**Background**
A builder of wafer inspection and packaging tools needs an atmospheric wafer transfer robot for the clean front end of its machines. It moves bare wafers and wafers on film frames between cassettes, an aligner and a load lock. Stations are usually occupied when it arrives, so it must swap a finished piece for a fresh one without parking either elsewhere.

**Goals**
- Handle 300 mm wafers, 0.775 mm thick, and film frames for 200 mm wafers, 276 mm across flats and 1.2 mm thick, from cassettes with a 10 mm pitch.
- Carry up to 2 kg, centred on the work, wherever the robot holds a piece.
- Keep hold of the work, and keep its height, if air or power fails.
- Touch a bare wafer's top only in its outer 5 mm, and its underside only in its outer 30 mm.
- Serve every work plane from 920 to 1,160 mm above the mounting face with any piece it carries.
- Bring the work's centre at least 700 mm from the turning axis, over at least 300° of turn.
- Turn with work drawn back within a radius of 370 mm.
- Make at least 250 exchanges an hour.
- Repeat each position within ±0.2 mm.
- Suit ISO class 5 air.

**Constraints**
- 300 robots a year.
- Pedestal with its connectors within 340 mm square; fixed part no higher than 680 mm; mass at most 50 kg.
- Mounting: four M10 bolts on a 245 mm square. The tool's frame is open below, between them.
- Supplies: clean dry air at 0.5 MPa by 6 mm tube; a separate controller with 200 V servo drives, joined by two round connectors, shell size 14, 19 contacts each.
- The tool's enclosure is the guard.
- The maker has a general precision workshop with machining, sheet metal, printing and clean assembly, and buys castings, mouldings, extrusions, coatings and catalogue parts.

# The design

**What an exchange demands**

A swap at an occupied station needs two hands. One draws the finished piece out and the other puts the fresh one in. At 250 exchanges an hour each may take 14.4 s.

The hardest load is 2 kg at the centre of a 300 mm wafer. The hand can hold that wafer only near its rim, so most of it overhangs. Drawn back, the far rim must come within 370 mm of the turning axis, and stretched out the centre must pass 700 mm.

**Two folding arms, side by side**

A single arm with a double-ended hand is simpler. But the gripper takes about 95 mm behind the rim, and 95 + 300 = 395 mm already exceeds the 370 mm radius. Straight slides could give the travel. From a centre at 220 mm to one at 700 mm they need about 480 mm, and so a slot of that length close to the wafers, which is hard to keep clean.

I choose two folding arms with shoulders 148 mm apart. Their forks run on the same centre line, one 30 mm above the other. Both links measure 185 mm between centres. A fixed 60-tooth pulley at the shoulder drives 30 teeth at the elbow, and 22 teeth there drive 44 at the wrist. The elbow therefore turns back twice the shoulder's angle and the hand keeps its heading. The wrist travels 370 × sin(angle), from 262 mm back at -45° to 360 mm out at 77°.

The upper hand reaches over the lower one's work by a C-shaped bracket. Its post stands 160 mm from the centre line, 10 mm outside a centred wafer.

**Where the motors go**

A 100 W arm motor is 95 mm long and can't stand in a link 44 mm high. Both arm motors therefore hang in the hollow column. Each drives a 50:1 hollow strain wave reducer by a 16:24 belt. A 200 W motor turns the column through 24:32 and another 50:1 reducer. At 260°/s it runs at 260/6 × 66.7 = 2,890 rpm.

These reducers have crossed-roller bearings and very little backlash, which repeatability needs. Their hollow shafts pass the cables. Since the turn stays under 360°, the column's lines can simply twist over 493 mm, and no slip ring is needed.

**A lift that fits its pedestal**

The working planes span 240 mm, and the 30 mm between the hands adds to that. I take a stroke of 340 mm. The carriage is 201 mm tall, so 201 + 340 + 10 overtravel + 20 for buffers = 571 mm between the plates. With plates of 14 and 20 mm the pedestal is 605 mm high, so a single stage suffices and a telescope isn't needed.

A 16 × 10 ball screw lifts the carriage on two size 15 rails. The 400 W motor gives 1.27 × 2π / 0.01 × 0.88 = 700 N. The moving parts and both payloads weigh an estimated 30 kg, or 300 N. A spring brake holds the height without power.

**Holding a wafer by its rim**

Vacuum lets go when its supply fails, and a plain ledge can't hold an overhanging 2 kg. So a jaw presses the rear rim onto the fork. A spring shuts it and a tandem air cylinder opens it.

On a wafer the spring gives about 109 N. Through levers of 12.5 and 16 mm that is 85 N at the jaw pads, 33 mm behind the finger pads: 85 × 0.033 = 2.8 N m. The payload tips with 20 × 0.107 = 2.1 N m.

The fork is stainless 304. Its fingers are milled to 2.6 mm to enter between wafers, and the rest is 4 mm. Aluminium of the same thickness would bend about 2.8 times as much. Only PEEK pads and rim stops touch the work.

**Keeping particles below the wafer**

Motors, reducers and belts are enclosed and lie below the work. The sinking column displaces 0.0172 m² × 0.4 m/s = 7 l/s of air. Fans draw an estimated 15 l/s in through the gaps and out through the base and the connector panel, so the draught should stay inward. At the jaw's pivots and roller, metal runs only on polymer.

**Making 300 a year**

- **Plates, links and hands:** milled 6061-T6. Cast blanks would still need their seats, threads and pockets machined. Trays with flat screwed lids let a cutter reach every pocket from above or below.
- **Column, sleeves, hubs and pulleys:** turned, with belt grooves milled afterwards. Concentric bearing seats are cut in one chucking where they can be.
- **Joint posts and idler studs:** turned stainless 303.
- **Shells, bands and lids:** laser-cut 5052-H32, folded or rolled where needed. This asks for single-curved surfaces and seams.
- **Cable liners, saddles and sensor lead clips:** machined acetal, which is kind to moving lines.

Visible aluminium is polished and clear anodised. Motors, reducers, screw, rails, bearings, belts, cylinders, valves, sensors, fans, connectors and the uninterruptible supply are bought.

**Order of assembly**

1. Bolt the lift drive to the base, then add uprights, rails, posts, fan and board.
2. Lower in the carriage, shim its guide blocks, and fit the turning drive, top plate and column.
3. Build the head on the bench with motors, valves, belts and reducers, and set it on the column.
4. Build each arm outward from the shoulder, threading its harness. Pin the links at zero, tension the belts, and clamp the pulley sleeves through slots that allow 13° of adjustment. Close the links' lids.
5. Fit and level the hands, close their lids and the head's bands, then fit the loop's guide, the connector panel with its cable loop, and the shells.

**Check against the brief**

- **Work and pitch:** met by size. A finger with its pad is 3.4 mm high in a space of 9.2 mm between wafers and 8.8 mm between film frames. The open jaw's tips rise 8.7 mm above the fork, under the next wafer at 10.5 mm, and all that stands higher stays at least 3 mm behind its rim. Entry with sag is to be tested.
- **2 kg on each hand:** the grip is met statically, 2.8 against 2.1 N m. That margin of 1.3 limits upward acceleration to about 0.3 g with full payload. Deflection is to be tested: the far rim should sink about 6 mm, leaving about 4 mm over the other hand's cylinder. The upper fork itself passes that cylinder by 3 mm before it bends.
- **Loss of air or power:** met at rest by jaw spring, 2.8 against 2.1 N m, and by a lift brake as strong as the motor, 700 against 300 N. It isn't shown yet while the lift moves with the full payload, which is to be tested. Alone, a brake as strong as the motor would stop it at well over that 0.3 g as it sinks, and harder still as it rises, when the work can swing up off the finger pads. So whenever the mains fail or the robot is stopped, the controller slows the lift by the same smooth ramp as in normal running, at no more than 0.2 g, and drops the brake only at rest. The payload then tips with at most 1.2 × 2.1 = 2.5 N m against 2.8. A jaw spring a tenth too weak leaves nothing of that margin, so its tolerance must be settled before release. From 0.4 m/s, at 1 m/s² on average, the ramp takes 0.4 s. An uninterruptible supply of 3 kVA, delivered with each robot, carries the controller's 220 V × 10 A = 2.2 kVA meanwhile and signals the failure to it. Should the controller hang, a safety timer in the stop circuit drops the brake and takes the torque off all motors 1 s after the call. This, a broken motor cable or a failed drive can still drop the brake at speed, and the full payload may then come loose. That stays open until jaw spring and cylinder are made stronger or the brake gentler. Supply, ramp and timer aren't in the model yet.
- **Contact zones:** met once the work is seated, with about 4 mm of the 5 allowed on top and 23 mm of the 30 underneath.
- **Work planes:** met. The lower fork covers 856 to 1,196 mm and the upper 886 to 1,226 mm, where 920 to 1,160 mm is asked.
- **Reach and turn:** met, 360 + 440 = 800 mm and 340°, against 700 mm and 300°.
- **Turning radius:** met, 179 + 150 = 329 mm of 370.
- **250 exchanges an hour:** to be tested. Eight arm strokes, four at the station and four at the cassette, two half turns and two full lifts take about 7 s at full speed, which leaves 7 s for acceleration, settling and gripping.
- **±0.2 mm and ISO class 5:** to be tested.
- **Pedestal:** met, 298 mm wide and about 302 mm deep with the air union, within 340 mm square, and 605 mm high of 680.
- **Mass:** estimated at 40 to 45 kg, to be weighed.
- **Mounting and supplies:** met, with four 11 mm holes on a 245 mm square, a 6 mm air union, and two shell 14 sockets of 19 contacts.

Two more weak spots remain. Each arm's harness twists 122° either way at the elbow over 85 mm, which shears the 2 mm tube's skin by 1 × 2.13 / 85 = 2.5%. It needs a life test before release. And though an arm's motor belt can be changed with only the head's bands off, changing an arm motor means lifting off the head; the buyer has still to be asked whether that will do.

design.py (build123d, millimetres) builds the pieces and their assembly, and ends with product, the parts list, where each made piece names the folder of its shop programs. Its other words: bodies: what moves as one, the first standing still; joins: how the copies of a body hold; joints: a tree, each at 0 in the pose drawn; stops: copies that meet at the end of a range; loops: pins that close a linkage; couples: gears, screws, belts and cables; springs: their two ends; order: each copy with the way it comes from, and how far; show: about six seconds of the product at work; stands: false if it is held, hung or bolted down; mounted: what a wall, door or bench holds; carries: the load of its use; yearly: how many are made in a year; spec: the ratings, loads, sizes and flows of such a product; turn: leaves its place by turning; drives: what moves each axis; tools: tool points with their payload; harnesses: wires and cables with their ends, holds and runs, cut to length. Part 1 of 6:

FILE: design.py
"""Dual-arm atmospheric wafer transfer robot: lift, turn and two belt-linked arms with edge clamps."""

import math
from collections import defaultdict, namedtuple
from functools import cache

from build123d import *


# ======================================================================== sizes

# ---- travels
LIFT_STROKE, LIFT_RAISED = 340, 40  # the column stands 40 above its lowest working place
OVERTRAVEL = 5  # from each end of that stroke to the buffers, with the limit sensors half way
TURN_RANGE = 340
LINK = 185
ARM_ANGLE, ARM_ANGLE_MAX = 34, 77  # from the folded pose; 77 degrees put the wrist 360 out
ARM_ANGLE_MIN = -45  # the arm folds on through that pose, until arm and wafer turn within a radius of 330
PAYLOAD_KG = 2

# ---- fasteners, by thread: clearance hole, counterbore, head, key
# Set screws, slotted nuts and the screws of all that turns or travels go in with a low-outgassing thread lock.
CLEARANCE = {2: 2.4, 3: 3.4, 4: 4.5, 5: 5.5, 8: 9}
COUNTERBORE = {3: 6, 4: 8, 5: 9.5, 8: 14}
CAP_HEAD = {2: 3.8, 3: 5.5, 4: 7, 5: 8.5, 8: 13}
CAP_KEY = {2: 1.5, 3: 2.5, 4: 3, 5: 4, 8: 6}
BUTTON_HEAD = {3: (5.7, 1.65), 4: (7.6, 2.2)}
SMALL_KEY = {3: 2, 4: 2.5}
SUNK_HEAD = 2.24  # times the thread
HEAD_SINK = 0.3  # cap heads lie this far under the face
PILOT_PLAY = 0.04  # comes off each spigot
PRESS, SLIP = 0.02, 0.02  # pins' holes are reamed so much under and over
RING_FIT = 0.01  # interference of a pressed bearing ring
WASHERS, END_WASHER = {4: (9, 4.3, 0.8), 5: (10, 5.3, 1)}, (20, 5.3, 1.5)  # outside, bore, thickness
Key = namedtuple("Key", "width length shaft_depth hub_depth")
KEYS, KEY_END = {10: Key(3, 16, 1.8, 1.4), 14: Key(5, 18, 3, 2.3)}, 2  # DIN 6885 A, by the shaft's diameter; each stops so far short of its shaft's end
INSERT_NUTS = {3: (5.5, 2.4, 4), 4: (7, 3.2, 5)}  # across flats, height of the thread, height over the nylon ring
Locknut = namedtuple("Locknut", "name m pitch outside height face grams")
SCREW_LOCKNUT, ELBOW_LOCKNUT, WRIST_LOCKNUT = Locknut("KM1", 12, 1, 22, 4, 17, 7), Locknut("KM4", 20, 1, 32, 6, 26, 19), Locknut("KM5", 25, 1.5, 38, 7, 32, 28)
DOWEL_D, DOWEL_L, DOWEL_HOLE = 6, 12, 7.5  # the dowels of the upper hand's bracket
JIG_PIN_D, JIG_HOLE = 3, 6.5  # a jig pins the links at zero while their belts are tensioned and their sleeves clamped

# ---- toothed belts, 5 mm pitch with round teeth
PITCH, BELT_W, BELT_BACK, PITCH_LINE = 5, 9, 1.7, 0.57
GROOVE_R, GROOVE_DEPTH, GROOVE_FLANK, TOOTH_TIP_R = 1.55, 2.15, 6, 0.5  # the HTD 5M groove: round root, flaring flanks, round tips
TEETH_W, PULLEY_HUB, PULLEY_RIM = 11, 6, 2
SHAFT_FLAT = 0.5
TAKE_UP = 3  # a motor slides so far in its slots to tension its belt

# ---- acetal liners, which keep tubes and leads off the hollow shafts
Liner = namedtuple("Liner", "seat outside bore flange")
TURN_LINER, SHOULDER_LINER, POST_LINER = Liner(30, 27, 24, 46), Liner(19, 18, 15, 23), Liner(15, 14.8, 11.8, 18)
LINER_GRIP, LINER_PRESS, LINER_FLANGE_T, LINER_MOUTH, LINER_PAST = 10, 0.08, 1.5, 1, 2
TURN_LINER_CIRCLE = 39  # this one is screwed down too; the others are shut in under lids

# ---- what holds the wiring
Clip = namedtuple("Clip", "piece bore width wall ear reach screw")
CONDUIT_CLIP, LOOP_CLIP, COLUMN_CLIP = Clip("P-clip", 21, 12, 1.8, 1.6, 18, 4), Clip("P-clip 14", 14, 12, 1.8, 1.6, 14.5, 4), Clip("P-clip 11", 11, 12, 1.8, 1.6, 13, 4)
ARM_CLIP, EARTH_CLIP = Clip("Arm clip", 3.5, 8, 1, 1.6, 8, 3), Clip("Wire clip", 2, 6, 1, 0.8, 6, 3)
MOUNT_SIZE, MOUNT_SOLE, MOUNT_TUNNEL_W, MOUNT_TUNNEL_Z = (13, 8, 6), 1.6, 3.2, (3.4, 4.8)  # the saddle for a cable tie
STANDOFF_HEX, STANDOFF_STUD = 5.5, 6
LUG_T, LUG_BARREL_D, LUG_BARREL, LUG_WIRE_Z = 0.8, 3.6, (6, 12), 2

# ---- pedestal
BODY_H, BODY_W, BODY_CUT = 605, 262, 39
BASE_W, BASE_CUT, BASE_T, BASE_EDGE = 298, 30, 14, 0.5
ANCHOR_PITCH, ANCHOR_D, LEVEL_OFFSET, LEVEL_M = 245, 11, 14, 8
SKIN, SKIN_BEND, SEAM = 1.5, 3, 0.5
INSIDE = BODY_W / 2 - SKIN
TOP_T, TOP_LIP, TOP_BORE = 20, 2, 166
TOP_Z = BODY_H - TOP_T
FRAME_H = TOP_Z - BASE_T
VENT_X, VENT_Y, VENT_L, VENT_W = 53, 119, 23, 9
UPRIGHT_W, UPRIGHT_T, UPRIGHT_SCREW_Y, DOWEL_Y = 104, 16, 35, -47
UPRIGHT_X = INSIDE - UPRIGHT_T / 2
WINDOW_Y, WINDOW_W, WINDOW_L, WINDOW_PITCH = 28, 22, 150, 172
POST_D, POST_X, POST_Y, PILLAR_EDGE = 16, 106, 99, 0.5
SHELL_SCREW_Y, SHELL_SCREW_Z, SHELL_FACE_Z = 10, (22, 210, 398, 590), (22, 590)
EARTH_STUDS = [(-86, 157), (-77, 121)]
PROBE_HOLE, PROBE_HOLE_D = (43, 243), 8  # in the right flank: an earth tester's probe reaches the bare upright
GAP_RING_D, GAP_RING_T, GAP_RING_PLAY, GAP_RING_CIRCLE, GAP_RING_EAR = 172, 2, 1, 184, 10

# ---- connector panel: x across the front, then height
PANEL_X, PANEL_Z = (-4, 80), (41, 146)
PANEL_FRAME_X, PANEL_FRAME_TOP, PANEL_FRAME_T, PANEL_FEET = (-12, 86), 152, 10, (14, 72)
PANEL_SCREWS = [(2, 136), (38, 49), (38, 84), (74, 49), (74, 104)]
SOCKETS, SOCKET_FLANGE, SOCKET_HOLES, SOCKET_D, SOCKET_BACK = [(62, 127), (62, 82)], 30, 23, 22.2, 19
AIR_INLET, EARTH_SCREW = (35, 127), (34, 105)
UNION_L = 22
PANEL_REACH = 10  # sockets and union reach so far in
CUP_D, CUP_L = 1.6, 3  # the sockets' solder cups
Fan = namedtuple("Fan", "width thickness holes bore hub screw")
FAN, FAN_AT, FAN_RECESS = Fan(40, 20, 32, 38, 20, 3), (15, 66), 2
GRILLE_W, GRILLE_H, GRILLE_BAR, GRILLE_HUB = 33, 44, 1.5, 7
FILTER_AT, FILTER_W, FILTER_T, FILTER_CORNER = (12.5, FAN_AT[1]), 45, 3, 3.5  # squeezed into the recess behind the grille

# ---- exhaust and board on the base
# At full speed the sinking column pushes 7 l/s out of the pedestal; this fan draws over twice that down through the base, so the draught stays inward.
# It is a flat one: with the carriage on its buffers, the turning motor stands 12 above its screws.
EXHAUST_FAN, EXHAUST_AT, EXHAUST_SLOT_W, EXHAUST_SLOT_PITCH = Fan(80, 15, 71.5, 76, 34, 4), (-52, -74), 9, 12
EXHAUST_SLOTS_L = (46, 66, 74, 74, 66, 46)
BOARD_L, BOARD_W, BOARD_T, BOARD_Y, BOARD_LIFT, BOARD_EDGE = 110, 70, 1.6, 15, 6, 5
BOARD_CORNER = 3
CELL_AT, CELL_HOLES, CELL_HOLE_D = (-22, -3), (23.2, -6), 2.6  # the holder of the encoders' AA cell
BOARD_PLUGS = {"input": (26, -8), "trunk": (32, -26), "turn encoder": (13, -26), "fan": (-2, -26), "exhaust fan": (-24, -26), "lift encoder": (-35, 27),
               "lower limit": (48, -12), "upper limit": (48, 8)}

# ---- tie mounts in the pedestal
Tie = namedtuple("Tie", "at heading standoff", defaults=[0])  # on standoffs they are level with the bends of the stiff cables
BASE_TIES = {"trunk": Tie((58, -60), 122, 45), "signals": Tie((44, -58), 105, 60), "lift front": Tie((68, -42), 90, 60), "lift side": Tie((66, 26), 90), "lift rear": Tie((32, 59), 180),
             "limits side": Tie((98, -42), 160), "limits board": Tie((66, -26), 135), "fan": Tie((4, -62), 95)}
PANEL_TIES, HOUSING_TIE = {"panel": Tie((79, 127), 90), "earth": Tie((-4, 102), 30)}, Tie((-12, 44), 130)  # across, then height
SCREEN_TIES = ("signals", "trunk")  # here the cables' screens are bared, and tied down on metal
LEAD_CLIPS_Z, UPRIGHT_TIE_Z = {"upright low": 170, "upright middle": 310, "upright high": 450}, 75

# ---- bought drives and bearings
Motor = namedtuple("Motor", "frame length flange_t pilot circle bolt shaft shaft_l tapped outlet", defaults=[False, 0])
Reducer = namedtuple("Reducer", "body body_l flange flange_t circle bolt output top output_circle output_bolt output_bolts input bore input_l")
Bearing = namedtuple("Bearing", "bore outside width")
LIFT_MOTOR = Motor(60, 134, 8, 50, 70, 5, 14, 30)
TURN_MOTOR = Motor(60, 96, 8, 50, 70, 5, 14, 30, outlet=90)
ARM_MOTOR = Motor(40, 95, 5, 30, 46, 4, 8, 25, tapped=True)
MOTOR_END_THREAD = (5, 12)  # in a keyed shaft
PLUG_BOX, PLUG_BOX_Z, POWER_Y, ENCODER_Y = (13, 28, 20), 21, -5.5, 9  # a motor's two sockets face its flange, or are turned from it by the outlet's angle
Plug = namedtuple("Plug", "by length width depth")
POWER_PLUG, BRAKED_PLUG, ENCODER_PLUG = Plug("Mini-Fit 2x2", 9.6, 9.6, 9), Plug("Mini-Fit 2x3", 13.8, 9.6, 9), Plug("Micro-Fit 2x3", 9.9, 6.9, 6)
PLUG_PLAY = 0.4
REDUCTION = 50
TURN_REDUCER = Reducer(90, 48, 110, 10, 101, 4, 84, 20, 68, 5, 8, 38, 29, 69)
ARM_REDUCER = Reducer(66, 35, 80, 8, 73, 3, 56, 14, 42, 4, 6, 25, 19, 51)
THRUST_BEARING, TAIL_BEARING = Bearing(12, 28, 8), Bearing(8, 22, 7)
JOINT_BEARING, IDLER_BEARING = Bearing(25, 37, 7), Bearing(15, 24, 5)
SEAL_RECESS = 0.3

# ---- lift
RAIL_W, RAIL_H, RAIL_L, RAIL_Z, RAIL_PITCH, RAIL_SEAT, RAIL_PLAY = 15, 13, 560, 300, 60, 1, 0.1  # the blocks stay on the rails with the buffers squeezed flat
BLOCK_W, BLOCK_L, BLOCK_H, BLOCK_HOLES, BLOCK_Z = 34, 64, 24, 26, (110, 230)
RAIL_X = INSIDE - UPRIGHT_T + RAIL_SEAT
SCREW_D, SCREW_LEAD, SCREW_Y, SCREW_END_D, SCREW_END_Z = 16, 10, 98, 10, 22.5
SCREW_END_THREAD, SCREW_THREAD_L, SCREW_FLOAT = (4, 11), 8, 1  # the screw can slide so far in its tail bearing
NUT_D, NUT_L, NUT_FLANGE_D, NUT_FLANGE_W, NUT_FLANGE_T, NUT_CIRCLE = 28, 43, 48, 40, 10, 38
LIFT_TEETH, LIFT_BELT, LIFT_BELT_Z, LIFT_HUB, PULLEY_FLANGE_T = (20, 20), 225, 23, 10, 3
LIFT_PULLEY_Z = LIFT_BELT_Z + (BELT_W + TEETH_W) / 2  # both hubs stand above this, and the teeth below
LIFT_TAKE_UP = 1.5  # the motor slides so far on its screws, which are a size under its holes
HOUSING_X, HOUSING_TOP, HOUSING_ROOF, HOUSING_WINDOW_X = (-94, 44), 52, 14, (-72, -12)
HOUSING_POCKET_R, HOUSING_POCKET_END, HOUSING_SEAT, HOUSING_WAY = 22.5, 14, 4, 38  # the pocket leaves 5 round a pulley's flange, for a belt 3.8 thick
CARTRIDGE_D, CARTRIDGE_PILOT, CARTRIDGE_PILOT_L, CARTRIDGE_CIRCLE, CARTRIDGE_CAP_T, THRUST_Z = 54, 36, 8, 44, 5, 51
THRUST_TOP, THRUST_LAND = THRUST_Z + 2 * THRUST_BEARING.width, 24
CAP_SPIGOT, CAP_GAP = 2, 0.5  # the cap stands clear of the housing, so that its spigot nips the outer rings of the narrowest pair, 0.24 under
BUFFER_D, BUFFER_H, TOP_BUFFER = 15, 10, (62, 72)
SENSOR_Y, SENSOR_SIZE, SENSOR_HOLES, DOG_Z, DOG_L, DOG_H = -45.5, (30, 12, 8), 16, 180, 26, 14

# ---- carriage and turning drive
CHEEK_T, CHEEK_HALF, CHEEK_KNEE_Z, CHEEK_TOE = 11.5, 59, 150, 22
BLOCK_SHIM_L, BLOCK_SHIM_T = 44, 0.5
CHEEK_X = RAIL_X - BLOCK_H - BLOCK_SHIM_T - CHEEK_T
LIFT_RANGE = (-LIFT_RAISED - OVERTRAVEL, LIFT_STROKE - LIFT_RAISED + OVERTRAVEL)
CHEEK_Z = BASE_T + BUFFER_H - LIFT_RANGE[0]
DECK_T = 15
DECK_TOP = TOP_Z - BUFFER_H - LIFT_RANGE[1]
DECK_Z = DECK_TOP - DECK_T
DECK_SIDE, DECK_FRONT, DECK_REAR, DECK_SCREW_Y = 80, (50, -97), (28, 122), (-40, 0, 40)
WEB_T, WEB_Y, WEB_Z, WEB_SCREW_Z, WEB_SCREW_X = 10, 52, 160, (175, 240), 40
TURN_TEETH, TURN_BELT, TURN_BELT_Z = (24, 32), 270, 202
MOTOR_PLATE_Z, MOTOR_PLATE_T, MOTOR_PLATE_W, MOTOR_PLATE_D = 186, 8, 96, 66
PILLAR_D, MOTOR_PILLARS = 14, [(x, y) for x in (-40, 40) for y in (-52, -90)]
STOP_R, STOP_PIN, STOP_PIN_HOLE = 64, (8, 16), 9
STOP_FOOT, STOP_FIN_W, STOP_H, STOP_SCREWS = (40, 14, 10), 12, 19, [(-13, 0), (13, 0)]

# ---- the cable loop between pedestal and carriage
STANDING_X, STANDING_Y, MOVING_X, MOVING_LEAN = 84, -115, -82, 8  # the moving leg leans inward, as it bows out toward its corner post
STANDING_CLIPS_Z, MOVING_CLIPS_Z = (250, 290), (149, 162)
LOOP_CLIP_Z, LOOP_TIE_Z = 205, 135  # below each mouth of the conduit, a clip or a tie takes the pull off the lines themselves
GUIDE_X, GUIDE_REAR, GUIDE_BEND, GUIDE_FLANGE_W, GUIDE_FLANGE_Z = 96.5, -104, 2, 40, (160, 555)
GUIDE_CORNER = 11  # the flange's bend cradles the conduit, and clears the shell's cut corner
GUIDE_FOOT_L, GUIDE_SCREW_X, GUIDE_STUD = 16, 87, (4, 10)
LOOP_BRACKET_T, LOOP_BRACKET_EDGE, LOOP_BRACKET_SCREWS = 5, 6, (-32, -16)
LOOP_FINGER_T, LOOP_FINGER_PAST, LOOP_TIE_HOLE_X, LOOP_TIE_HOLE_D = 3.5, 6, 7, 5  # its tip and its hole lie so far from the moving leg

# ---- the column's harness
PLUG_BRACKET_Y, PLUG_BRACKET_Z, PLUG_BRACKET_W, PLUG_BRACKET_TAB = -28, (86, 136), 38, 34
PLUG_BRACKET_SCREWS = [(0, 97), (0, 123)]  # in the left cheek
PLUG_PAIRS = {"trunk pair": (Plug("DF11 18", 20, 5, 4.5), (-67, 100)), "arms": (Plug("Mini-Fit 2x4", 18, 9.6, 9), (-51, 100))}  # across, then height
BULKHEAD_AT, BULKHEAD_M, BULKHEAD_L, BULKHEAD_HEX, BULKHEAD_NUT_T, BULKHEAD_GRIP = (-64, 124), 10, 27, 12, 3, 12
HOSE_D = 4
HOLDER_T, HOLDER_Y, HOLDER_SCREWS, HOLDER_EDGE, HOLDER_POST = 8, (-11, 18), 14, 3.5, 10
NECK_HOLDER_R, NECK_HOLDER_REACH, NECK_HOLDER_ANGLE, NECK_HOLDER_RISE = 30, 35, 169, 18

# ---- column
COLUMN_D, COLUMN_BORE, COLUMN_TOP, COLUMN_EDGE = 148, 140, 650, 0.4
FOOT_Z, FOOT_T, FOOT_SPIGOT, FOOT_SCREW_Z = DECK_TOP + TURN_REDUCER.top, 10, 16, 308
COLUMN_Z = FOOT_Z + FOOT_T
NECK_BORE, NECK_SPIGOT, NECK_CIRCLE = 122, 24, 135
COLUMN_SCREWS, COLUMN_SCREW_Z, COLUMN_SCREW_START = 10, 634, 7
JACK_SCREWS, JACK_SCREW_Z, JACK_SCREW_START = 6, 644, 10

# ---- head
SHOULDER_Y, HEAD_R, HEAD_TAIL = 74, 66, 32
HEAD_NOSE = 12  # the front bulges to cover the neck
HEAD_Z, HEAD_TOP, HEAD_FLOOR_T, HEAD_DECK_T = 692, 758, 10, 12
HEAD_FLOOR_TOP, HEAD_DECK_Z = HEAD_Z + HEAD_FLOOR_T, HEAD_TOP - HEAD_DECK_T
BAND_SEAM, BAND_SCREW_OFFSET, BAND_SCREW_Z = 17.5, 5, (698, 751.5)
HEAD_PILLAR_R, HEAD_CABLE_HOLE = 51, (-28, 0, 36)
ARM_TEETH, ARM_BELT, ARM_BELT_Z, ARM_MOTOR_Y = (16, 24), 215, 707, 22
ARM_PULLEY_HUB, ARM_PULLEY_LIP = 5, (21, 1)  # the lip stops on the input shaft's end, and so keeps the hub 1 clear of the reducer's case
HEAD_WAY_W, HEAD_WAY_DEPTH = 16, 7
BELT_WELL_R, BELT_WELL_REACH, BELT_WELL_ANGLE = 26, 25, 135  # as deep as the ways, it leaves 10 under the liner and 11 under the pulley for a belt 9 wide
NECK_SCREW_ANGLES = (20, 60, 120, 160)  # on each side, clear of the wells

# ---- valves and board in the head
MANIFOLD_X, MANIFOLD_SIZE, MANIFOLD_SCREW_Y, MANIFOLD_GRIP = 56, (18, 54, 40), 22, 19
SUPPLY_Z, SUPPLY_D, GALLERY_D, STATIONS_Z, PORT_THREAD_L = 9, 3.4, 4.2, (20, 31), 6.5
VALVE_SIZE, VALVE_COIL, VALVE_PORT_D, VALVE_PORT_PITCH, VALVE_HOLES = (38, 10, 15), 12, 2.5, 11, 32
FITTING_STUD, FITTING_L, PRESSURE_SWITCH_D, PRESSURE_SWITCH_L = 3.5, 11, 9.5, 20
TUBE_UNION_D, TUBE_UNION_L, TUBE_UNION_GRIP, TUBE_UNION_OUT = 6, 18, 7, 33  # each arm's tube parts so far before the manifold, in reach from the front
UNION_POST_X, UNION_POST_T, UNION_POST_H, UNION_POST_Y, UNION_POST_FOOT, UNION_POST_SCREW_Y = 1, 8, 37, (-20, -5, 17), 4, (-16, -9)  # toe, then the post's two sides
UNION_PRESS = 0.1
DECK_TIES = {"deck rear": Tie((52, 35), 0), "deck front": Tie((-34, 30), 0)}
HEAD_BOARD_X, HEAD_BOARD_SIZE, HEAD_BOARD_EDGE = -56, (28, 76), 4
HEAD_PLUGS = {"trunk": (-6, 0), "lower encoder": (9, -8), "upper encoder": (9, 8), "upper valve": (-9, 14.5), "lower valve": (-9, 22.5), "pressure": (0, 32),
              "lower hand": (7, -21), "upper hand": (7, 21)}

# ---- links
SHOULDER_R, ELBOW_R, FOREARM_R = 67, 45, 47
UPPER_Z, UPPER_H, FORE_Z, FORE_H = 768, 44, 822, 42
LID_T = 2
WALL, FLOOR, BOSS_R, POCKET_R = 3.5, 5, 4, 6.5
LINK_EDGE = 0.5
UPPER_LID_SCREWS = [(-63, 0), (0, 63), (0, -63), (111, 49.5), (111, -49.5)]
UPPER_LID_SCREWS += [(150, 45), (150, -45)]  # both come clear of the forearm as the arm stretches
FORE_LID_SCREWS = [(x, y) for x in (10, 170) for y in (-43, 43)]
SUN_FOOT_D, SUN_FOOT_T = 129, 7
# inside the links
UPPER_TEETH, UPPER_BELT, FORE_TEETH, FORE_BELT, LINK_BELT_Z = (60, 30), 600, (22, 44), 540, 15
SUN_NECK_D, SUN_BORE, SUN_CIRCLE = 98, 82, 114
ARM_STOP_PIN, ARM_STOP_ANGLE, ARM_STOP_W, ARM_STOP_DEPTH, ARM_STOP_PAST = (6, 14), 30, 7.5, 5, 1
SUN_H = UPPER_Z + LINK_BELT_Z - 0.5 + TEETH_W - HEAD_TOP
HUB_D, HUB_PILOT_H, HUB_FLANGE_D, HUB_FLANGE_T = 62, 2, 117, 6
LEDGE_Z, LEDGE_CIRCLE, LEDGE_ANGLES = 29, 109, (18, 105, 155, 205, 255, 342)
LEDGE_BOSS, LEDGE_BOSS_X, UPPER_POCKET_X = (24, 52, 5), 48, 8
HUB_Z, HUB_TOP = HEAD_TOP + ARM_REDUCER.top, UPPER_Z + LEDGE_Z + HUB_FLANGE_T
RING_SHOULDER, SLEEVE_LAND = 28.5, 33
POST_SEAT, POST_FOOT_D, POST_FOOT_T, POST_CIRCLE, SLEEVE_Z = 4, 58, 7, 48, 13
POST_MOUTH_D, POST_FUNNEL, POST_WAY_W, POST_WAY_H, POST_FLAT_L = 23, 3, 12, 5, 6
SLEEVE_D, SLEEVE_CIRCLE, SLEEVE_PILOT, PILOT_H, SLEEVE_GAP = 64, 52, 44, 3, 1
SLEEVE_TRIM = 13  # degrees, more than a tooth: a sleeve turns so far in the next link's slots to set the belt's phase; six screws then hold 47 N m against 17
ELBOW_STEM, ELBOW_PITCH, WRIST_PITCH, SLEEVE_MOUTH = ELBOW_LOCKNUT.m, ELBOW_LOCKNUT.pitch, WRIST_LOCKNUT.pitch, 40
IDLER_TEETH, UPPER_IDLER_X, FORE_IDLER_X, IDLER_LAND = 22, 79, 44, 22  # the idlers run inside the belts, which are never bent backwards
IDLER_THROW, IDLER_BOSS_D, IDLER_BOSS_Z = 3.5, 20, 13  # the throw lets out or takes up about 1.5 of a link's belt
IDLER_HEX, IDLER_HEX_T, IDLER_COLLAR, IDLER_BASE, IDLER_FOOT = 14, 3.5, 17, 4.5, 1
ARM_LINE_D = 2  # the tube to each gripper
SADDLE_X, SADDLE_SIZE, SADDLE_HOLES, SADDLE_GROOVE = 138, (8, 26, 7), 19, (3.6, 3.2)
HEAD_CLIP_AT, HUB_CLIP_X, FORE_CLIP_X, FORE_CLIP_Z, CLIP_BOSS_D = (-42, 12), 40, 72, 33, 9  # an arm's harness is clipped on both sides of each joint

# ---- hands, from the wrist's axis
HAND_Z, HAND_R, HAND_T, HAND_PITCH, LOWER_Z = 866, 40, 20, 30, 896
UPPER_HAND_Z = LOWER_Z + HAND_PITCH
NECK_END, NECK_HALF, NECK_SCREW = -192, 33, (16, 26)
LOWER_SLANT, FOOT_SLANT = 135, 145.5
BRACKET_FOOT_T = 21  # the lower fork passes 3 over its lid's screws, and sinks about 1 under the whole payload
FOOT_RELIEF, FOOT_BOSS_D = 1.5, 76  # beyond this boss the foot is relieved underneath, to pass the forearm's screw heads by 1.8
BRACKET_X, BRACKET_Y = (-158, -93), (86, 111)
BRACKET_AT = (sum(BRACKET_X) / 2, sum(BRACKET_Y) / 2)
BRACKET_POST_Z = HAND_Z + BRACKET_FOOT_T - LID_T
TUBE_SCREW_Z = 898
# inside the hands
HAND_POCKET_R, CHANNEL_W, RISER_BORE = 31, 24, 36
BAY_W, BAY_END, FOOT_BAY_L, TOP_BAY_Y = 42, -145, 110, 65  # the channels widen to lighten the hands
BRACKET_SCREW_X, BRACKET_DOWEL, BRACKET_SLOT_W, BRACKET_OPENING = 21, (27, 6), 14, (16, 10)
RETAINER_T, RETAINER_PLAY, RETAINER_LINES_Y, RETAINER_EYE, RETAINER_MOUTH = 8, 0.2, 3, 3.5, 2.8
HAND_CLIP_Z, WRIST_CLIP_R, LOWER_CLIP_X, TOP_CLIPS_Y, HAND_BOSS_R = 12, 50, -95, (48, -38), 10
SHIM_SIZE, SHIM_T = (23, 60), 0.5
HAND_BOARD_X, HAND_BOARD_SIZE, HAND_BOARD_LIFT, HAND_BOARD_SCREWS = 60, (26, 32), 2, [(7, -11.5), (7, 11.5)]  # from the end of the hand's neck
HAND_PLUGS = {"arm": (9, 0), "jaw": (-9, 0), "near wafer": (-9, -9), "far wafer": (-9, 9)}

# ---- grippers, from the end of the hand's neck and the top of the fork
FORK_T, FORK_CORNER = 4, 2
FINGER_T, FINGER_X = 2.6, -92  # relieved underneath, to pass between wafers at a pitch of 10
FORK_HALF = [(23, 52), (-12, 52), (-12, 59), (-22, 59), (-22, 52), (-74, 52), (-80, 77), (-154, 77), (-154, 71), (-136, 62), (-120, 57), (-106, 36)]
FORK_SCREWS = [(x, y) for x in (6, 17) for y in (-20, 20)]
WAFER_D, WAFER_T = 300, 0.775  # SEMI M1
PIVOT_X, PIVOT_Z, PIN_D, PIN_L = -93, 0.5, 3, 16  # the pivot lies level with the work, so that the pads close on it without rubbing
FORK_WINDOW = (15, 58, 2.5, (-91.5, 0))  # the jaw's knuckle and the pivot blocks' lugs reach into it
LEVER, LEVER_BACK = 12.5, 4  # the roller stands so far above and behind the pivot
ROD_Z = PIVOT_Z + LEVER
ROLLER_D, ROLLER_L, ROLLER_BORE, ROLLER_PIN_L = 8, 12, 3.1, 20
JAW_CORNER, JAW_TONGUE, JAW_KNUCKLE, JAW_HEEL, JAW_BAR_X = 2.5, 17, 6, (-85.5, 12), -88
JAW_SOLE, JAW_ARCH, JAW_WAY, JAW_TOP = 1.5, 5.5, 7.5, 10.5  # over the pivot: underside, arches over the pivot blocks, floor under the roller, top
JAW_NOSE_X, JAW_NOSE_Y, JAW_NOSE_ROOT, JAW_NOSE_T, JAW_RISER_X = -113, (49, 62), 38, 2, (-98, -95)
JAW_SLOT_X, JAW_SLOT = -102, (6, 5)
EAR_R, EAR_PLAY = 3.5, 0.2
JAW_RANGE = (-3.4, 0)  # of the rod: drawn in, the jaw opens 14 degrees and stays under a carrier's next wafer; it shuts on a wafer at -0.5, and empty on the fork's pads
BUSH_D, BUSH_L, BUSH_FLANGE, BUSH_FLANGE_T, BUSH_PLAY = 4.5, 5, 7.5, 0.75, 0.05
PIVOT_BLOCK_W, PIVOT_BLOCK_H, PIVOT_BLOCK_R, PIVOT_LUG = 10, 4, 2, 8
PIVOT_FOOT_X, PIVOT_FOOT_Y, PIVOT_SCREW_PITCH = -79, 52, 25
PIVOT_BLOCK_Y = JAW_TONGUE + BUSH_PLAY + BUSH_FLANGE_T + PIVOT_BLOCK_W / 2
BEAM_WAY = (34, 6, 2)  # a wafer sensor looks through under the foot: place, width, height
PAD_D, PAD_FLAT, PAD_CROWN, PAD_PROUD, PAD_EDGE, PAD_STEM, PAD_STEM_L, PAD_PRESS = 8, 5.5, 0.1, 0.5, 0.2, 3, 2, 0.05  # crowned, so that no edge digs into the work
JAW_PADS = [(-109, y) for y in (-55, 55)]  # over the fork's rear pads
JAW_PAD_PROUD = PIVOT_Z + JAW_SOLE - PAD_PROUD - WAFER_T  # on a wafer the jaw is level, and shut empty it dips a little
JAW_SHUT = math.degrees(math.asin(WAFER_T / (PIVOT_X - JAW_PADS[0][0] + PAD_FLAT / 2)))
# The rim of a 300 wafer, or of a 200 film frame, runs through the middle of the jaw's pads, and the frame's ring lies on the finger pads.
# The rim stops' cones ease work that lies up to 3 too near or 4 aside outward until it seats, and 3 too far out it is still gripped
RIM_STOP_Y, RIM_STOP_H, RIM_STOP_LAND, RIM_STOP_ANGLE, RIM_STOP_PLAY = 67, 6, 0.8, 30, 0.25
WAFER_X = JAW_PADS[1][0] - math.sqrt((WAFER_D / 2) ** 2 - JAW_PADS[1][1] ** 2)
RIM_STOPS = [(WAFER_X + math.sqrt(((WAFER_D + PAD_D) / 2 + RIM_STOP_PLAY) ** 2 - y**2), y) for y in (-RIM_STOP_Y, RIM_STOP_Y)]
FINGER_PADS, FINGER_PAD_D, FINGER_PAD_PROUD = [(-142, y) for y in (-73, 73)], 5, 0.8  # higher than the rear pads, they offset the wafer's sag: it lies level within 0.6
CYLINDER_X, CYLINDER_W, CYLINDER_H, ROD_D, ROD_END, PORT_Y, PORT_Z = (-62, -14), 28, 23, 6, -72, 7, 11
CYLINDER_BORE, CYLINDER_STROKE = 16, 5  # longer than the jaw can use, so that the spring's full force always reaches the work
PISTON_T, PISTON_PITCH = 4, 16  # two pistons in tandem
CYLINDER_SCREWS = [(x, y) for x in (-56, -28) for y in (-9, 9)]
T_SLOT_Y, T_SLOT_W, T_SLOT_MOUTH, T_SLOT_DEPTH, T_SLOT_LIP = 9.5, 4, 2.6, 4, 1
JAW_SENSOR_X, JAW_SENSOR_SCREW_X = (-58, -33), -36
Spring = namedtuple("Spring", "wire outside coils free fitted")
JAW_SPRING = Spring(2.2, 20, 4, 32, 20.5)  # on work, 109 N at the rod and 85 at the pads; the payload needs 63 there, a film frame 6.6 and a wafer 4
SPRING_PILOT, SPRING_PILOT_L = 15, 3
PUSH_D, PUSH_L, PUSH_COLLAR_T = 8, 23.5, 2
YOKE_D, YOKE_SOLE, YOKE_ROOF, YOKE_WALL, YOKE_SLOT = 17, 3.5, 4.75, 13.5, 8.1
PUSH_COLLAR_Z = JAW_SPRING.fitted - (CYLINDER_X[0] - ROD_END)
PUSH_STUD, PUSH_RELIEF, ROD_INSIDE, ROD_BOSS_L = (3, 6), (2.3, 2), 16, 2.5
EYE_AT, EYE_SIZE, EYE_HOLES, EYE_LENS_Z = (-48, 40), (40, 10, 12.5), 26, 1.3
EYE_SEAT = (52, 10.1, 0.5)  # this slot aims a sensor at the wafer's centre, and sinks its lens to the middle of the rim
CLIP_AT, CLIP_SIZE, CLIP_GROOVE, CLIP_GROOVE_Y = (-17, 52), (9, 15, 6), (3, 2.5), -4.5

UP, DOWN = (0, 0, 1), (0, 0, -1)
FLIP = Rot(180, 0, 0)
ON_FACE = (Align.CENTER, Align.CENTER, Align.MIN)
IN_FACE = (Align.CENTER, Align.CENTER, Align.MAX)
CUT = Mode.SUBTRACT


# ======================================================================== patterns and features


def polar(r, angle, at=(0, 0)):
    return at[0] + r * math.cos(math.radians(angle)), at[1] + r * math.sin(math.radians(angle))


def circle(d, n, start=0, at=(0, 0)):
    return [polar(d / 2, start + 360 * k / n, at) for k in range(n)]


def grid(w, h, at=(0, 0)):
    return [(at[0] + a * w / 2, at[1] + b * h / 2) for a in (-1, 1) for b in (-1, 1)]


def slanted(angle, along, across):
    return polar(across, angle + 90, polar(along, angle))


def from_above(points, z=0):
    return [Pos(x, y, z) for x, y in points]


def from_below(points, z=0):
    return [Pos(x, y, z) * FLIP for x, y in points]


def facing(at, way):
    """A place on a face, with z pointing out of it."""
    return Plane(at, z_dir=way).location


def radial(d, z, n, start):
    return [facing((x, y, z), (x, y, 0)) for x, y in circle(d, n, start)]


def sunk(places, depth):
    return [at * Pos(0, 0, -depth) for at in places]


def drill(places, d, depth):
    """Holes into the face at each place; a tapped one has its thread's size."""
    with Locations(*places):
        Cylinder(d / 2, depth, align=IN_FACE, mode=CUT)


def counterbore(places, m, through):
    drill(places, CLEARANCE[m], through)
    drill(places, COUNTERBORE[m], m + HEAD_SINK)


def countersink(places, m, through):
    drill(places, CLEARANCE[m], through)
    with Locations(*places):
        Cone(m / 2, SUNK_HEAD * m / 2, (SUNK_HEAD - 1) * m / 2, align=IN_FACE, mode=CUT)


def disc(d, z0, z1, at=(0, 0), mode=Mode.ADD):
    with Locations((*at, z0)):
        Cylinder(d / 2, z1 - z0, align=ON_FACE, mode=mode)


def block(xs, ys, zs, mode=Mode.ADD):
    with Locations((sum(xs) / 2, sum(ys) / 2, sum(zs) / 2)):
        Box(*(abs(b - a) for a, b in (xs, ys, zs)), mode=mode)


def prism(sketch, z0, z1, mode=Mode.ADD):
    extrude(Pos(0, 0, z0) * sketch, z1 - z0, dir=UP, mode=mode)


def turned(*steps, z=0, mode=Mode.ADD):
    """A round body from z upward; each step is (diameter, height at which it ends)."""
    points = [(0, z)]
    for d, top in steps:
        points += [(d / 2, points[-1][1]), (d / 2, top)]
    with BuildSketch(Plane.XZ) as half:
        Polygon(*points, (0, points[-1][1]), align=None)
    revolve(half.sketch, Axis.Z, mode=mode)


def lead_in(part, d, z, size=0.5):
    """Chamfers the round edge of that diameter at that height."""
    chamfer([e for e in part.edges().filter_by(GeomType.CIRCLE) if abs(2 * e.radius - d) < 0.1 and abs(e.arc_center.Z - z) < 0.01], size)


def corners(sketch):
    """The vertices at which an outline turns sharply."""
    ends = [(e @ t, e % t) for e in sketch.edges() for t in (0, 1)]
    ways = lambda v: [way for at, way in ends if (at - Vector(v)).length < 1e-4]
    return [v for v in sketch.vertices() if abs(ways(v)[0].dot(ways(v)[1])) < 0.995]


def vertex_at(sketch, point):
    return sketch.vertices().sort_by_distance((*point, 0))[0]


def rounded(points, r):
    with BuildSketch() as s:
        Polygon(*points, align=None)
        fillet(s.vertices(), r)
    return s.sketch


def plate(w, h, r, at=(0, 0)):
    with BuildSketch() as s, Locations(at):
        RectangleRounded(w, h, r)
    return s.sketch


def slots(points, length, width, angle=0):
    with BuildSketch() as s, Locations(*points):
        SlotOverall(length, width, rotation=angle)
    return s.sketch


def arc_slots(d, middles, swing, width):
    """Slots along a circle, each so many degrees from centre to centre."""
    with BuildSketch() as s:
        for middle in middles:
            with BuildLine(mode=Mode.PRIVATE) as way:
                CenterArc((0, 0), d / 2, middle - swing / 2, swing)
            SlotArc(way.wire(), width)
    return s.sketch


def key_seat(d, z):
    """The floor of the keyway on the +x side of a shaft, with its middle at that height."""
    return Plane((d / 2 - KEYS[d].shaft_depth, 0, z), x_dir=UP, z_dir=(1, 0, 0)).location


def keyway(d, z):
    extrude(key_seat(d, z) * slots([(0, 0)], KEYS[d].length, KEYS[d].width), KEYS[d].width, dir=(1, 0, 0), mode=CUT)


def octagon(width, cut, r, inset=0):
    """A square with cut corners, or the outline that lies inset within it."""
    h = width / 2 - inset
    k = width / 2 - cut - inset * math.tan(math.radians(22.5))
    return rounded([(k, -h), (h, -k), (h, k), (k, h), (-k, h), (-h, k), (-h, -k), (-k, -h)], r - inset)


def wraps(wheels):
    """For a taut line run anticlockwise round wheels (x, y, r): each wheel's angle of arrival and its wrap."""
    pairs = zip(wheels, wheels[1:] + wheels[:1])
    leave = [math.degrees(math.atan2(b[1] - a[1], b[0] - a[0]) - math.acos((a[2] - b[2]) / math.dist(a[:2], b[:2]))) for a, b in pairs]
    return [(leave[k - 1], (leave[k] - leave[k - 1]) % 360) for k in range(len(wheels))]


def arcs(wheels):
    return [[polar(r, start + wrap * f, (x, y)) for f in (0, 0.5, 1)] for (x, y, r), (start, wrap) in zip(wheels, wraps(wheels))]


def loop(wheels, grow=0):
    """The outline drawn taut round the wheels."""
    bends = arcs([(x, y, r + grow) for x, y, r in wheels])
    with BuildSketch() as s:
        with BuildLine():
            for k, bend in enumerate(bends):
                Line(bends[k - 1][2], bend[0])
                ThreePointArc(*bend)
        make_face()
    return s.sketch


def channel(width, *points):
    """A way with round ends, along the points."""
    with BuildSketch() as s:
        for a, b in zip(points, points[1:]):
            add(loop([(*a, width / 2), (*b, width / 2)]))
    return s.sketch


def tip_r(teeth):
    return teeth * PITCH / math.tau - PITCH_LINE


def belt_runs(wheels):
    """Along the pitch line, for each wheel: the straight that leads to it and the arc round it."""
    line = [(x, y, r + PITCH_LINE) for x, y, r in wheels]
    bends = arcs(line)
    return [(math.dist(bends[k - 1][2], bends[k][0]), w[2] * math.radians(wrap)) for k, (w, (_, wrap)) in enumerate(zip(line, wraps(line)))]


def belt_length(wheels):
    return sum(map(sum, belt_runs(wheels)))


def taut(layout, length, slack, tight):
    """The size between slack and tight, to a tenth, at which layout(size) takes a belt of that length."""
    for _ in range(20):
        middle = (slack + tight) / 2
        slack, tight = (middle, tight) if belt_length(layout(middle)) < length else (slack, middle)
    return round(slack, 1)


def two_wheels(teeth, centres):
    return [(0, 0, tip_r(teeth[0])), (centres, 0, tip_r(teeth[1]))]


def link_wheels(teeth, idlers):
    """A link's sun, idlers and sleeve, anticlockwise."""
    (sun, sleeve), r = two_wheels(teeth, LINK), tip_r(IDLER_TEETH)
    return [sun] + [(x, y, r) for x, y in idlers if y < 0] + [sleeve] + [(x, y, r) for x, y in idlers if y > 0]


def sleeve_phase(teeth, idlers, sun, next_link):
    """How far a sleeve stands turned against the next link when whole pitches lie between its grooves and the sun's; angles are from the link's axis."""
    wheels = link_wheels(teeth, idlers)
    k, angles, runs = [x for x, _, _ in wheels].index(LINK), wraps(wheels), belt_runs(wheels)
    pitches = (sum(angles[0]) - sun) * teeth[0] / 360 + (sum(map(sum, runs[1:k])) + runs[k][0]) / PITCH
    tooth = 360 / teeth[1]
    return Rot(0, 0, math.remainder(angles[k][0] - pitches * tooth - next_link, tooth))


@cache
def toothed(teeth):
    """The first groove lies on +x."""
    groove = loop([(0, 0, GROOVE_R), (GROOVE_DEPTH, 0, GROOVE_R + GROOVE_DEPTH * math.sin(math.radians(GROOVE_FLANK)))])
    with BuildSketch() as s:
        Circle(tip_r(teeth))
        with PolarLocations(tip_r(teeth) - GROOVE_DEPTH + GROOVE_R, teeth):
            add(groove, mode=CUT)
        fillet([v for v in s.vertices() if math.hypot(v.X, v.Y) > tip_r(teeth) - 0.01], TOOTH_TIP_R)
    return s.sketch


def hexagon(across):
    with BuildSketch() as s:
        RegularPolygon(across / 2, 6, major_radius=False)
    return s.sketch


# ---- places that follow from the sizes
TURN_CENTRES = taut(lambda c: two_wheels(TURN_TEETH, c), TURN_BELT, 40, 90)
ARM_CENTRES = taut(lambda c: two_wheels(ARM_TEETH, c), ARM_BELT, 40, 90)
LIFT_CENTRES = (LIFT_BELT - LIFT_TEETH[0] * PITCH) / 2
UPPER_IDLER_Y = taut(lambda y: link_wheels(UPPER_TEETH, [(UPPER_IDLER_X, -y), (UPPER_IDLER_X, y)]), UPPER_BELT, 22, 40)
FORE_IDLER_Y = taut(lambda y: link_wheels(FORE_TEETH, [(FORE_IDLER_X, y)]), FORE_BELT, 6, 30)
UPPER_IDLERS, FORE_IDLERS = [(UPPER_IDLER_X, -UPPER_IDLER_Y), (UPPER_IDLER_X, UPPER_IDLER_Y)], [(FORE_IDLER_X, FORE_IDLER_Y)]
SCREW_AT, LIFT_MOTOR_AT, TURN_MOTOR_AT = (0, SCREW_Y), (-LIFT_CENTRES, SCREW_Y), (0, -TURN_CENTRES)
ARM_MOTOR_X = math.sqrt(ARM_CENTRES**2 - (SHOULDER_Y - ARM_MOTOR_Y) ** 2)
ARM_BELT_ANGLE = math.degrees(math.atan2(SHOULDER_Y - ARM_MOTOR_Y, -ARM_MOTOR_X))
HEAD_WAY_ANGLE = math.degrees(math.atan2(SHOULDER_Y, -HEAD_CABLE_HOLE[0]))
EYE_ANGLE = math.degrees(math.atan2(EYE_AT[1], EYE_AT[0] - WAFER_X))
SIDES = (-1, 1)

FRAME_SCREWS = grid(2 * UPRIGHT_X, 2 * UPRIGHT_SCREW_Y) + grid(2 * POST_X, 2 * POST_Y)
TOP_DOWELS = [(s * UPRIGHT_X, s * DOWEL_Y) for s in SIDES]
BASE_DOWELS = [(x, -y) for x, y in TOP_DOWELS]
RAIL_HOLES = [(k * RAIL_PITCH, 0) for k in range(-4, 5)]
LIFT_MOTOR_SCREWS = circle(LIFT_MOTOR.circle, 4, 45, LIFT_MOTOR_AT)
HOUSING_SCREWS = [(x, y) for x in (LIFT_MOTOR_SCREWS[1][0], HOUSING_X[1] - 7) for _, y in LIFT_MOTOR_SCREWS[1:3]]
NUT_SCREWS = [polar(NUT_CIRCLE / 2, a) for a in (22.5, 157.5, 202.5, 337.5)]
BOARD_SCREWS = grid(BOARD_L - 2 * BOARD_EDGE, BOARD_W - 2 * BOARD_EDGE)
EXHAUST_SCREWS = grid(EXHAUST_FAN.holes, EXHAUST_FAN.holes, EXHAUST_AT)
LOW_BUFFERS = [(s * (CHEEK_X + CHEEK_T / 2), 0) for s in SIDES]
TOP_BUFFERS = [(s * TOP_BUFFER[0], s * TOP_BUFFER[1]) for s in SIDES]
PANEL_FOOT_SCREWS = [(x, PANEL_FRAME_T / 2 - INSIDE) for x in PANEL_FEET]
SOCKET_SCREWS = [p for at in SOCKETS for p in grid(SOCKET_HOLES, SOCKET_HOLES, at)]
LIMIT_Z = [DOG_Z + end + s * (DOG_L - OVERTRAVEL) / 2 for s, end in zip(SIDES, LIFT_RANGE)]  # a sensor opens as the dog's edge reaches its middle
SENSOR_SCREWS = [(s * SENSOR_HOLES / 2, 0) for s in SIDES]
WEB_TOP_SCREWS = [(s * WEB_SCREW_X, WEB_Y) for s in SIDES]
CHEEK_SCREWS = [(y, DECK_Z + DECK_T / 2) for y in DECK_SCREW_Y] + [(WEB_Y, z) for z in WEB_SCREW_Z]
BLOCK_SCREWS = [p for z in BLOCK_Z for p in grid(BLOCK_HOLES, BLOCK_HOLES, (0, z))]
HEAD_LOBES = [(0, -SHOULDER_Y, HEAD_R), (HEAD_TAIL, 0, HEAD_R), (0, SHOULDER_Y, HEAD_R), (-HEAD_NOSE, 0, HEAD_R)]
HEAD_FLANK = math.degrees(math.atan2(HEAD_TAIL, SHOULDER_Y))

HEAD_PILLARS = [p for s in SIDES for p in circle(2 * HEAD_PILLAR_R, 3, 90 * s, (0, s * SHOULDER_Y))]
NECK_SCREWS = [polar(NECK_CIRCLE / 2, s * angle) for s in SIDES for angle in NECK_SCREW_ANGLES]
TURN_LINER_SCREWS = circle(TURN_LINER_CIRCLE, 2)
MANIFOLD_SCREWS = [(0, s * MANIFOLD_SCREW_Y) for s in SIDES]
SPENT_AIR = (0, -VALVE_PORT_PITCH)
VALVE_SCREWS = [(s * VALVE_HOLES / 2, 0) for s in SIDES]
HEAD_BOARD_SCREWS = grid(*(size - 2 * HEAD_BOARD_EDGE for size in HEAD_BOARD_SIZE))
GAP_RING_SCREWS = circle(GAP_RING_CIRCLE, 6)
MOTOR_PLATE_EDGE = -TURN_CENTRES - MOTOR_PLATE_D / 2
P_CLIP_R = CONDUIT_CLIP.bore / 2 + CONDUIT_CLIP.wall
LOOP_BRACKET_Y, LOOP_BRACKET_Z = MOTOR_PLATE_EDGE - LOOP_BRACKET_T, MOTOR_PLATE_Z + MOTOR_PLATE_T / 2
MOVING_Y = MOTOR_PLATE_EDGE + CONDUIT_CLIP.ear - P_CLIP_R  # with their ears behind the bracket, these clips pass the shell's earth studs
GUIDE_Y = STANDING_Y - P_CLIP_R
GUIDE_WEB_W = GUIDE_REAR - GUIDE_Y - GUIDE_CORNER
GUIDE_SCREW = (GUIDE_SCREW_X, GUIDE_REAR - GUIDE_WEB_W / 2)
STANDING_CLIPS = [Plane((STANDING_X - CONDUIT_CLIP.reach, GUIDE_Y, z), x_dir=(1, 0, 0), z_dir=(0, 1, 0)).location for z in STANDING_CLIPS_Z]
MOVING_LEG = Pos(MOVING_X, MOVING_Y, MOVING_CLIPS_Z[1]) * Rot(0, MOVING_LEAN, 0) * Pos(0, 0, -MOVING_CLIPS_Z[1])
LOOP_TIE = MOVING_LEG * Pos(0, 0, LOOP_TIE_Z)
MOVING_CLIPS = [MOVING_LEG * Plane((CONDUIT_CLIP.reach, P_CLIP_R, z), x_dir=(-1, 0, 0), z_dir=(0, -1, 0)).location for z in MOVING_CLIPS_Z]
LOOP_CLIP_SEAT = Plane((STANDING_X - LOOP_CLIP.reach, GUIDE_Y, LOOP_CLIP_Z), x_dir=(1, 0, 0), z_dir=(0, 1, 0)).location
HOUSING_TIE_SEAT = Plane.XZ.offset(LIFT_MOTOR.frame / 2 - SCREW_Y).location * Pos(*HOUSING_TIE.at) * Rot(0, 0, HOUSING_TIE.heading - 90)
PLUG_BRACKET = Plane.XZ.offset(-PLUG_BRACKET_Y).location  # its rear face
UNION_POST_SCREWS = [(UNION_POST_X, y) for y in UNION_POST_SCREW_Y]
WEB_HOLDER = Rot(0, 0, 90)
NECK_HOLDER = Rot(0, 0, NECK_HOLDER_ANGLE) * Pos(NECK_HOLDER_R, 0)
SENSOR_CLIPS = [(CLIP_SIZE[1] / 2 - UPRIGHT_W / 2, z) for z in LEAD_CLIPS_Z.values()]
LEDGE_SCREWS = [polar(LEDGE_CIRCLE / 2, a) for a in LEDGE_ANGLES]
POST_SCREWS = circle(POST_CIRCLE, 6, 30)
SLEEVE_ANGLES = range(30, 360, 60)  # the forearm's belt covers none of them
SLEEVE_SCREWS = [polar(SLEEVE_CIRCLE / 2, a) for a in SLEEVE_ANGLES]
SADDLE_SCREWS = [(0, s * SADDLE_HOLES / 2) for s in SIDES]
BRACKET_SCREWS = [(BRACKET_AT[0] + s * BRACKET_SCREW_X, BRACKET_AT[1]) for s in SIDES]
BRACKET_DOWELS = [(BRACKET_AT[0] + s * BRACKET_DOWEL[0], BRACKET_AT[1] + BRACKET_DOWEL[1]) for s in SIDES]
LOWER_LID_SCREWS = [slanted(LOWER_SLANT, 0, s * 35) for s in SIDES] + [(-63, 98), (-102, 48)] + [(NECK_END + NECK_SCREW[0], SHOULDER_Y + s * NECK_SCREW[1]) for s in SIDES]
FOOT_LID_SCREWS = [slanted(FOOT_SLANT, *p) for p in ((-5, 34.5), (-5, -34.5), (92, -34.5), (142, 34.5))]
TOP_LID_SCREWS = [(BRACKET_X[0] + 6, 91), (BRACKET_X[1] - 6, 91), (BRACKET_X[1] - 8, -25)] + [(NECK_END + NECK_SCREW[0], s * NECK_SCREW[1] - SHOULDER_Y) for s in SIDES]
EYES = [Pos(EYE_AT[0], s * EYE_AT[1], -EYE_SEAT[2]) * Rot(0, 0, s * EYE_ANGLE) for s in SIDES]
EYE_SCREWS = [eye * Pos(s * EYE_HOLES / 2, 0) for eye in EYES for s in SIDES]
CLIP_SCREWS = [(CLIP_AT[0], s * CLIP_AT[1]) for s in SIDES]


def on_sides(points, side, x, z0=0):
    """Places on the face at side * x that looks outward, from points (y, z)."""
    return [facing((side * x, y, z - z0), (side, 0, 0)) for y, z in points]


def shell_screws(side, inset=0):
    """The screws of the front (-1) or rear (1) shell."""
    out = BODY_W / 2 - inset
    flanks = [at for s in SIDES for at in on_sides([(side * SHELL_SCREW_Y, z) for z in SHELL_SCREW_Z], s, out)]
    return flanks + [facing((0, side * out, z), (0, side, 0)) for z in SHELL_FACE_Z]


def on_flank(side, along, z=0, inset=0):
    """A place on the head's slanted flank, measured from where it leaves the shoulder's lobe."""
    normal = side * HEAD_FLANK
    at = polar(along, normal - 90 * side, polar(HEAD_R - inset, normal, (0, side * SHOULDER_Y)))
    return facing((*at, z), (*polar(1, normal), 0))


def band_screws(rear, inset=0):
    along = BAND_SEAM + (BAND_SCREW_OFFSET if rear else -BAND_SCREW_OFFSET)
    flanks = [on_flank(s, along, z, inset) for s in SIDES for z in BAND_SCREW_Z]
    return flanks if rear else flanks + on_sides([(0, z) for z in BAND_SCREW_Z], -1, HEAD_NOSE + HEAD_R - inset)


def lowered(places, z):
    return [Pos(0, 0, -z) * at for at in places]


def output_screws(size):
    return circle(size.output_circle, size.output_bolts, 180 / size.output_bolts)


def arm_motor_screws(side):
    return circle(ARM_MOTOR.circle, 2, -45 * side, (ARM_MOTOR_X, side * ARM_MOTOR_Y))


def sun_angle(side):
    """Turns a sun pulley so that its stop pin lies opposite the middle of the arm's swing."""
    return side * ((ARM_ANGLE_MIN + ARM_ANGLE_MAX) / 2 - 90) - ARM_STOP_ANGLE


def holder_screws(reach, z):
    return from_below([(reach, s * HOLDER_SCREWS / 2) for s in SIDES], z)


def loop_bracket_screws(y):
    return [facing((x, y, LOOP_BRACKET_Z), (0, -1, 0)) for x in LOOP_BRACKET_SCREWS]


def moving_clip_screws(depth=0):
    return sunk([at * FLIP for at in MOVING_CLIPS], depth)


def holder_clip(rise=0):
    """The seat on a holder's end of the clip whose eye stands at the origin."""
    return Plane((COLUMN_CLIP.bore / 2 + COLUMN_CLIP.wall, COLUMN_CLIP.reach, rise - HOLDER_T / 2), x_dir=(0, -1, 0), z_dir=(-1, 0, 0)).location


def arm_clip(at, angle, z):
    """The seat of a clip, on the right of a harness that passes a point at that angle."""
    return Pos(*at, z) * Rot(0, 0, angle + 90) * Pos(-ARM_CLIP.reach, 0)


def head_clip(side):
    """The seat of the clip that hangs into the way to a shoulder."""
    along, across = HEAD_CLIP_AT
    return Pos(0, side * SHOULDER_Y, HEAD_FLOOR_T) * Rot(0, 0, side * HEAD_WAY_ANGLE) * Pos(along, side * across) * Rot(0, 0, -side * 90)


HUB_CLIP, FORE_CLIP = arm_clip((HUB_CLIP_X, 0), 0, HUB_TOP - HUB_Z), arm_clip((FORE_CLIP_X, 0), 0, FORE_CLIP_Z)
LOWER_CLIPS = [arm_clip(polar(WRIST_CLIP_R, LOWER_SLANT), LOWER_SLANT, HAND_CLIP_Z), arm_clip((LOWER_CLIP_X, SHOULDER_Y), 180, HAND_CLIP_Z)]
FOOT_CLIP = arm_clip(polar(WRIST_CLIP_R, FOOT_SLANT), FOOT_SLANT, HAND_CLIP_Z)
TOP_CLIPS = [arm_clip((BRACKET_AT[0], y), 90, HAND_CLIP_Z) for y in TOP_CLIPS_Y]
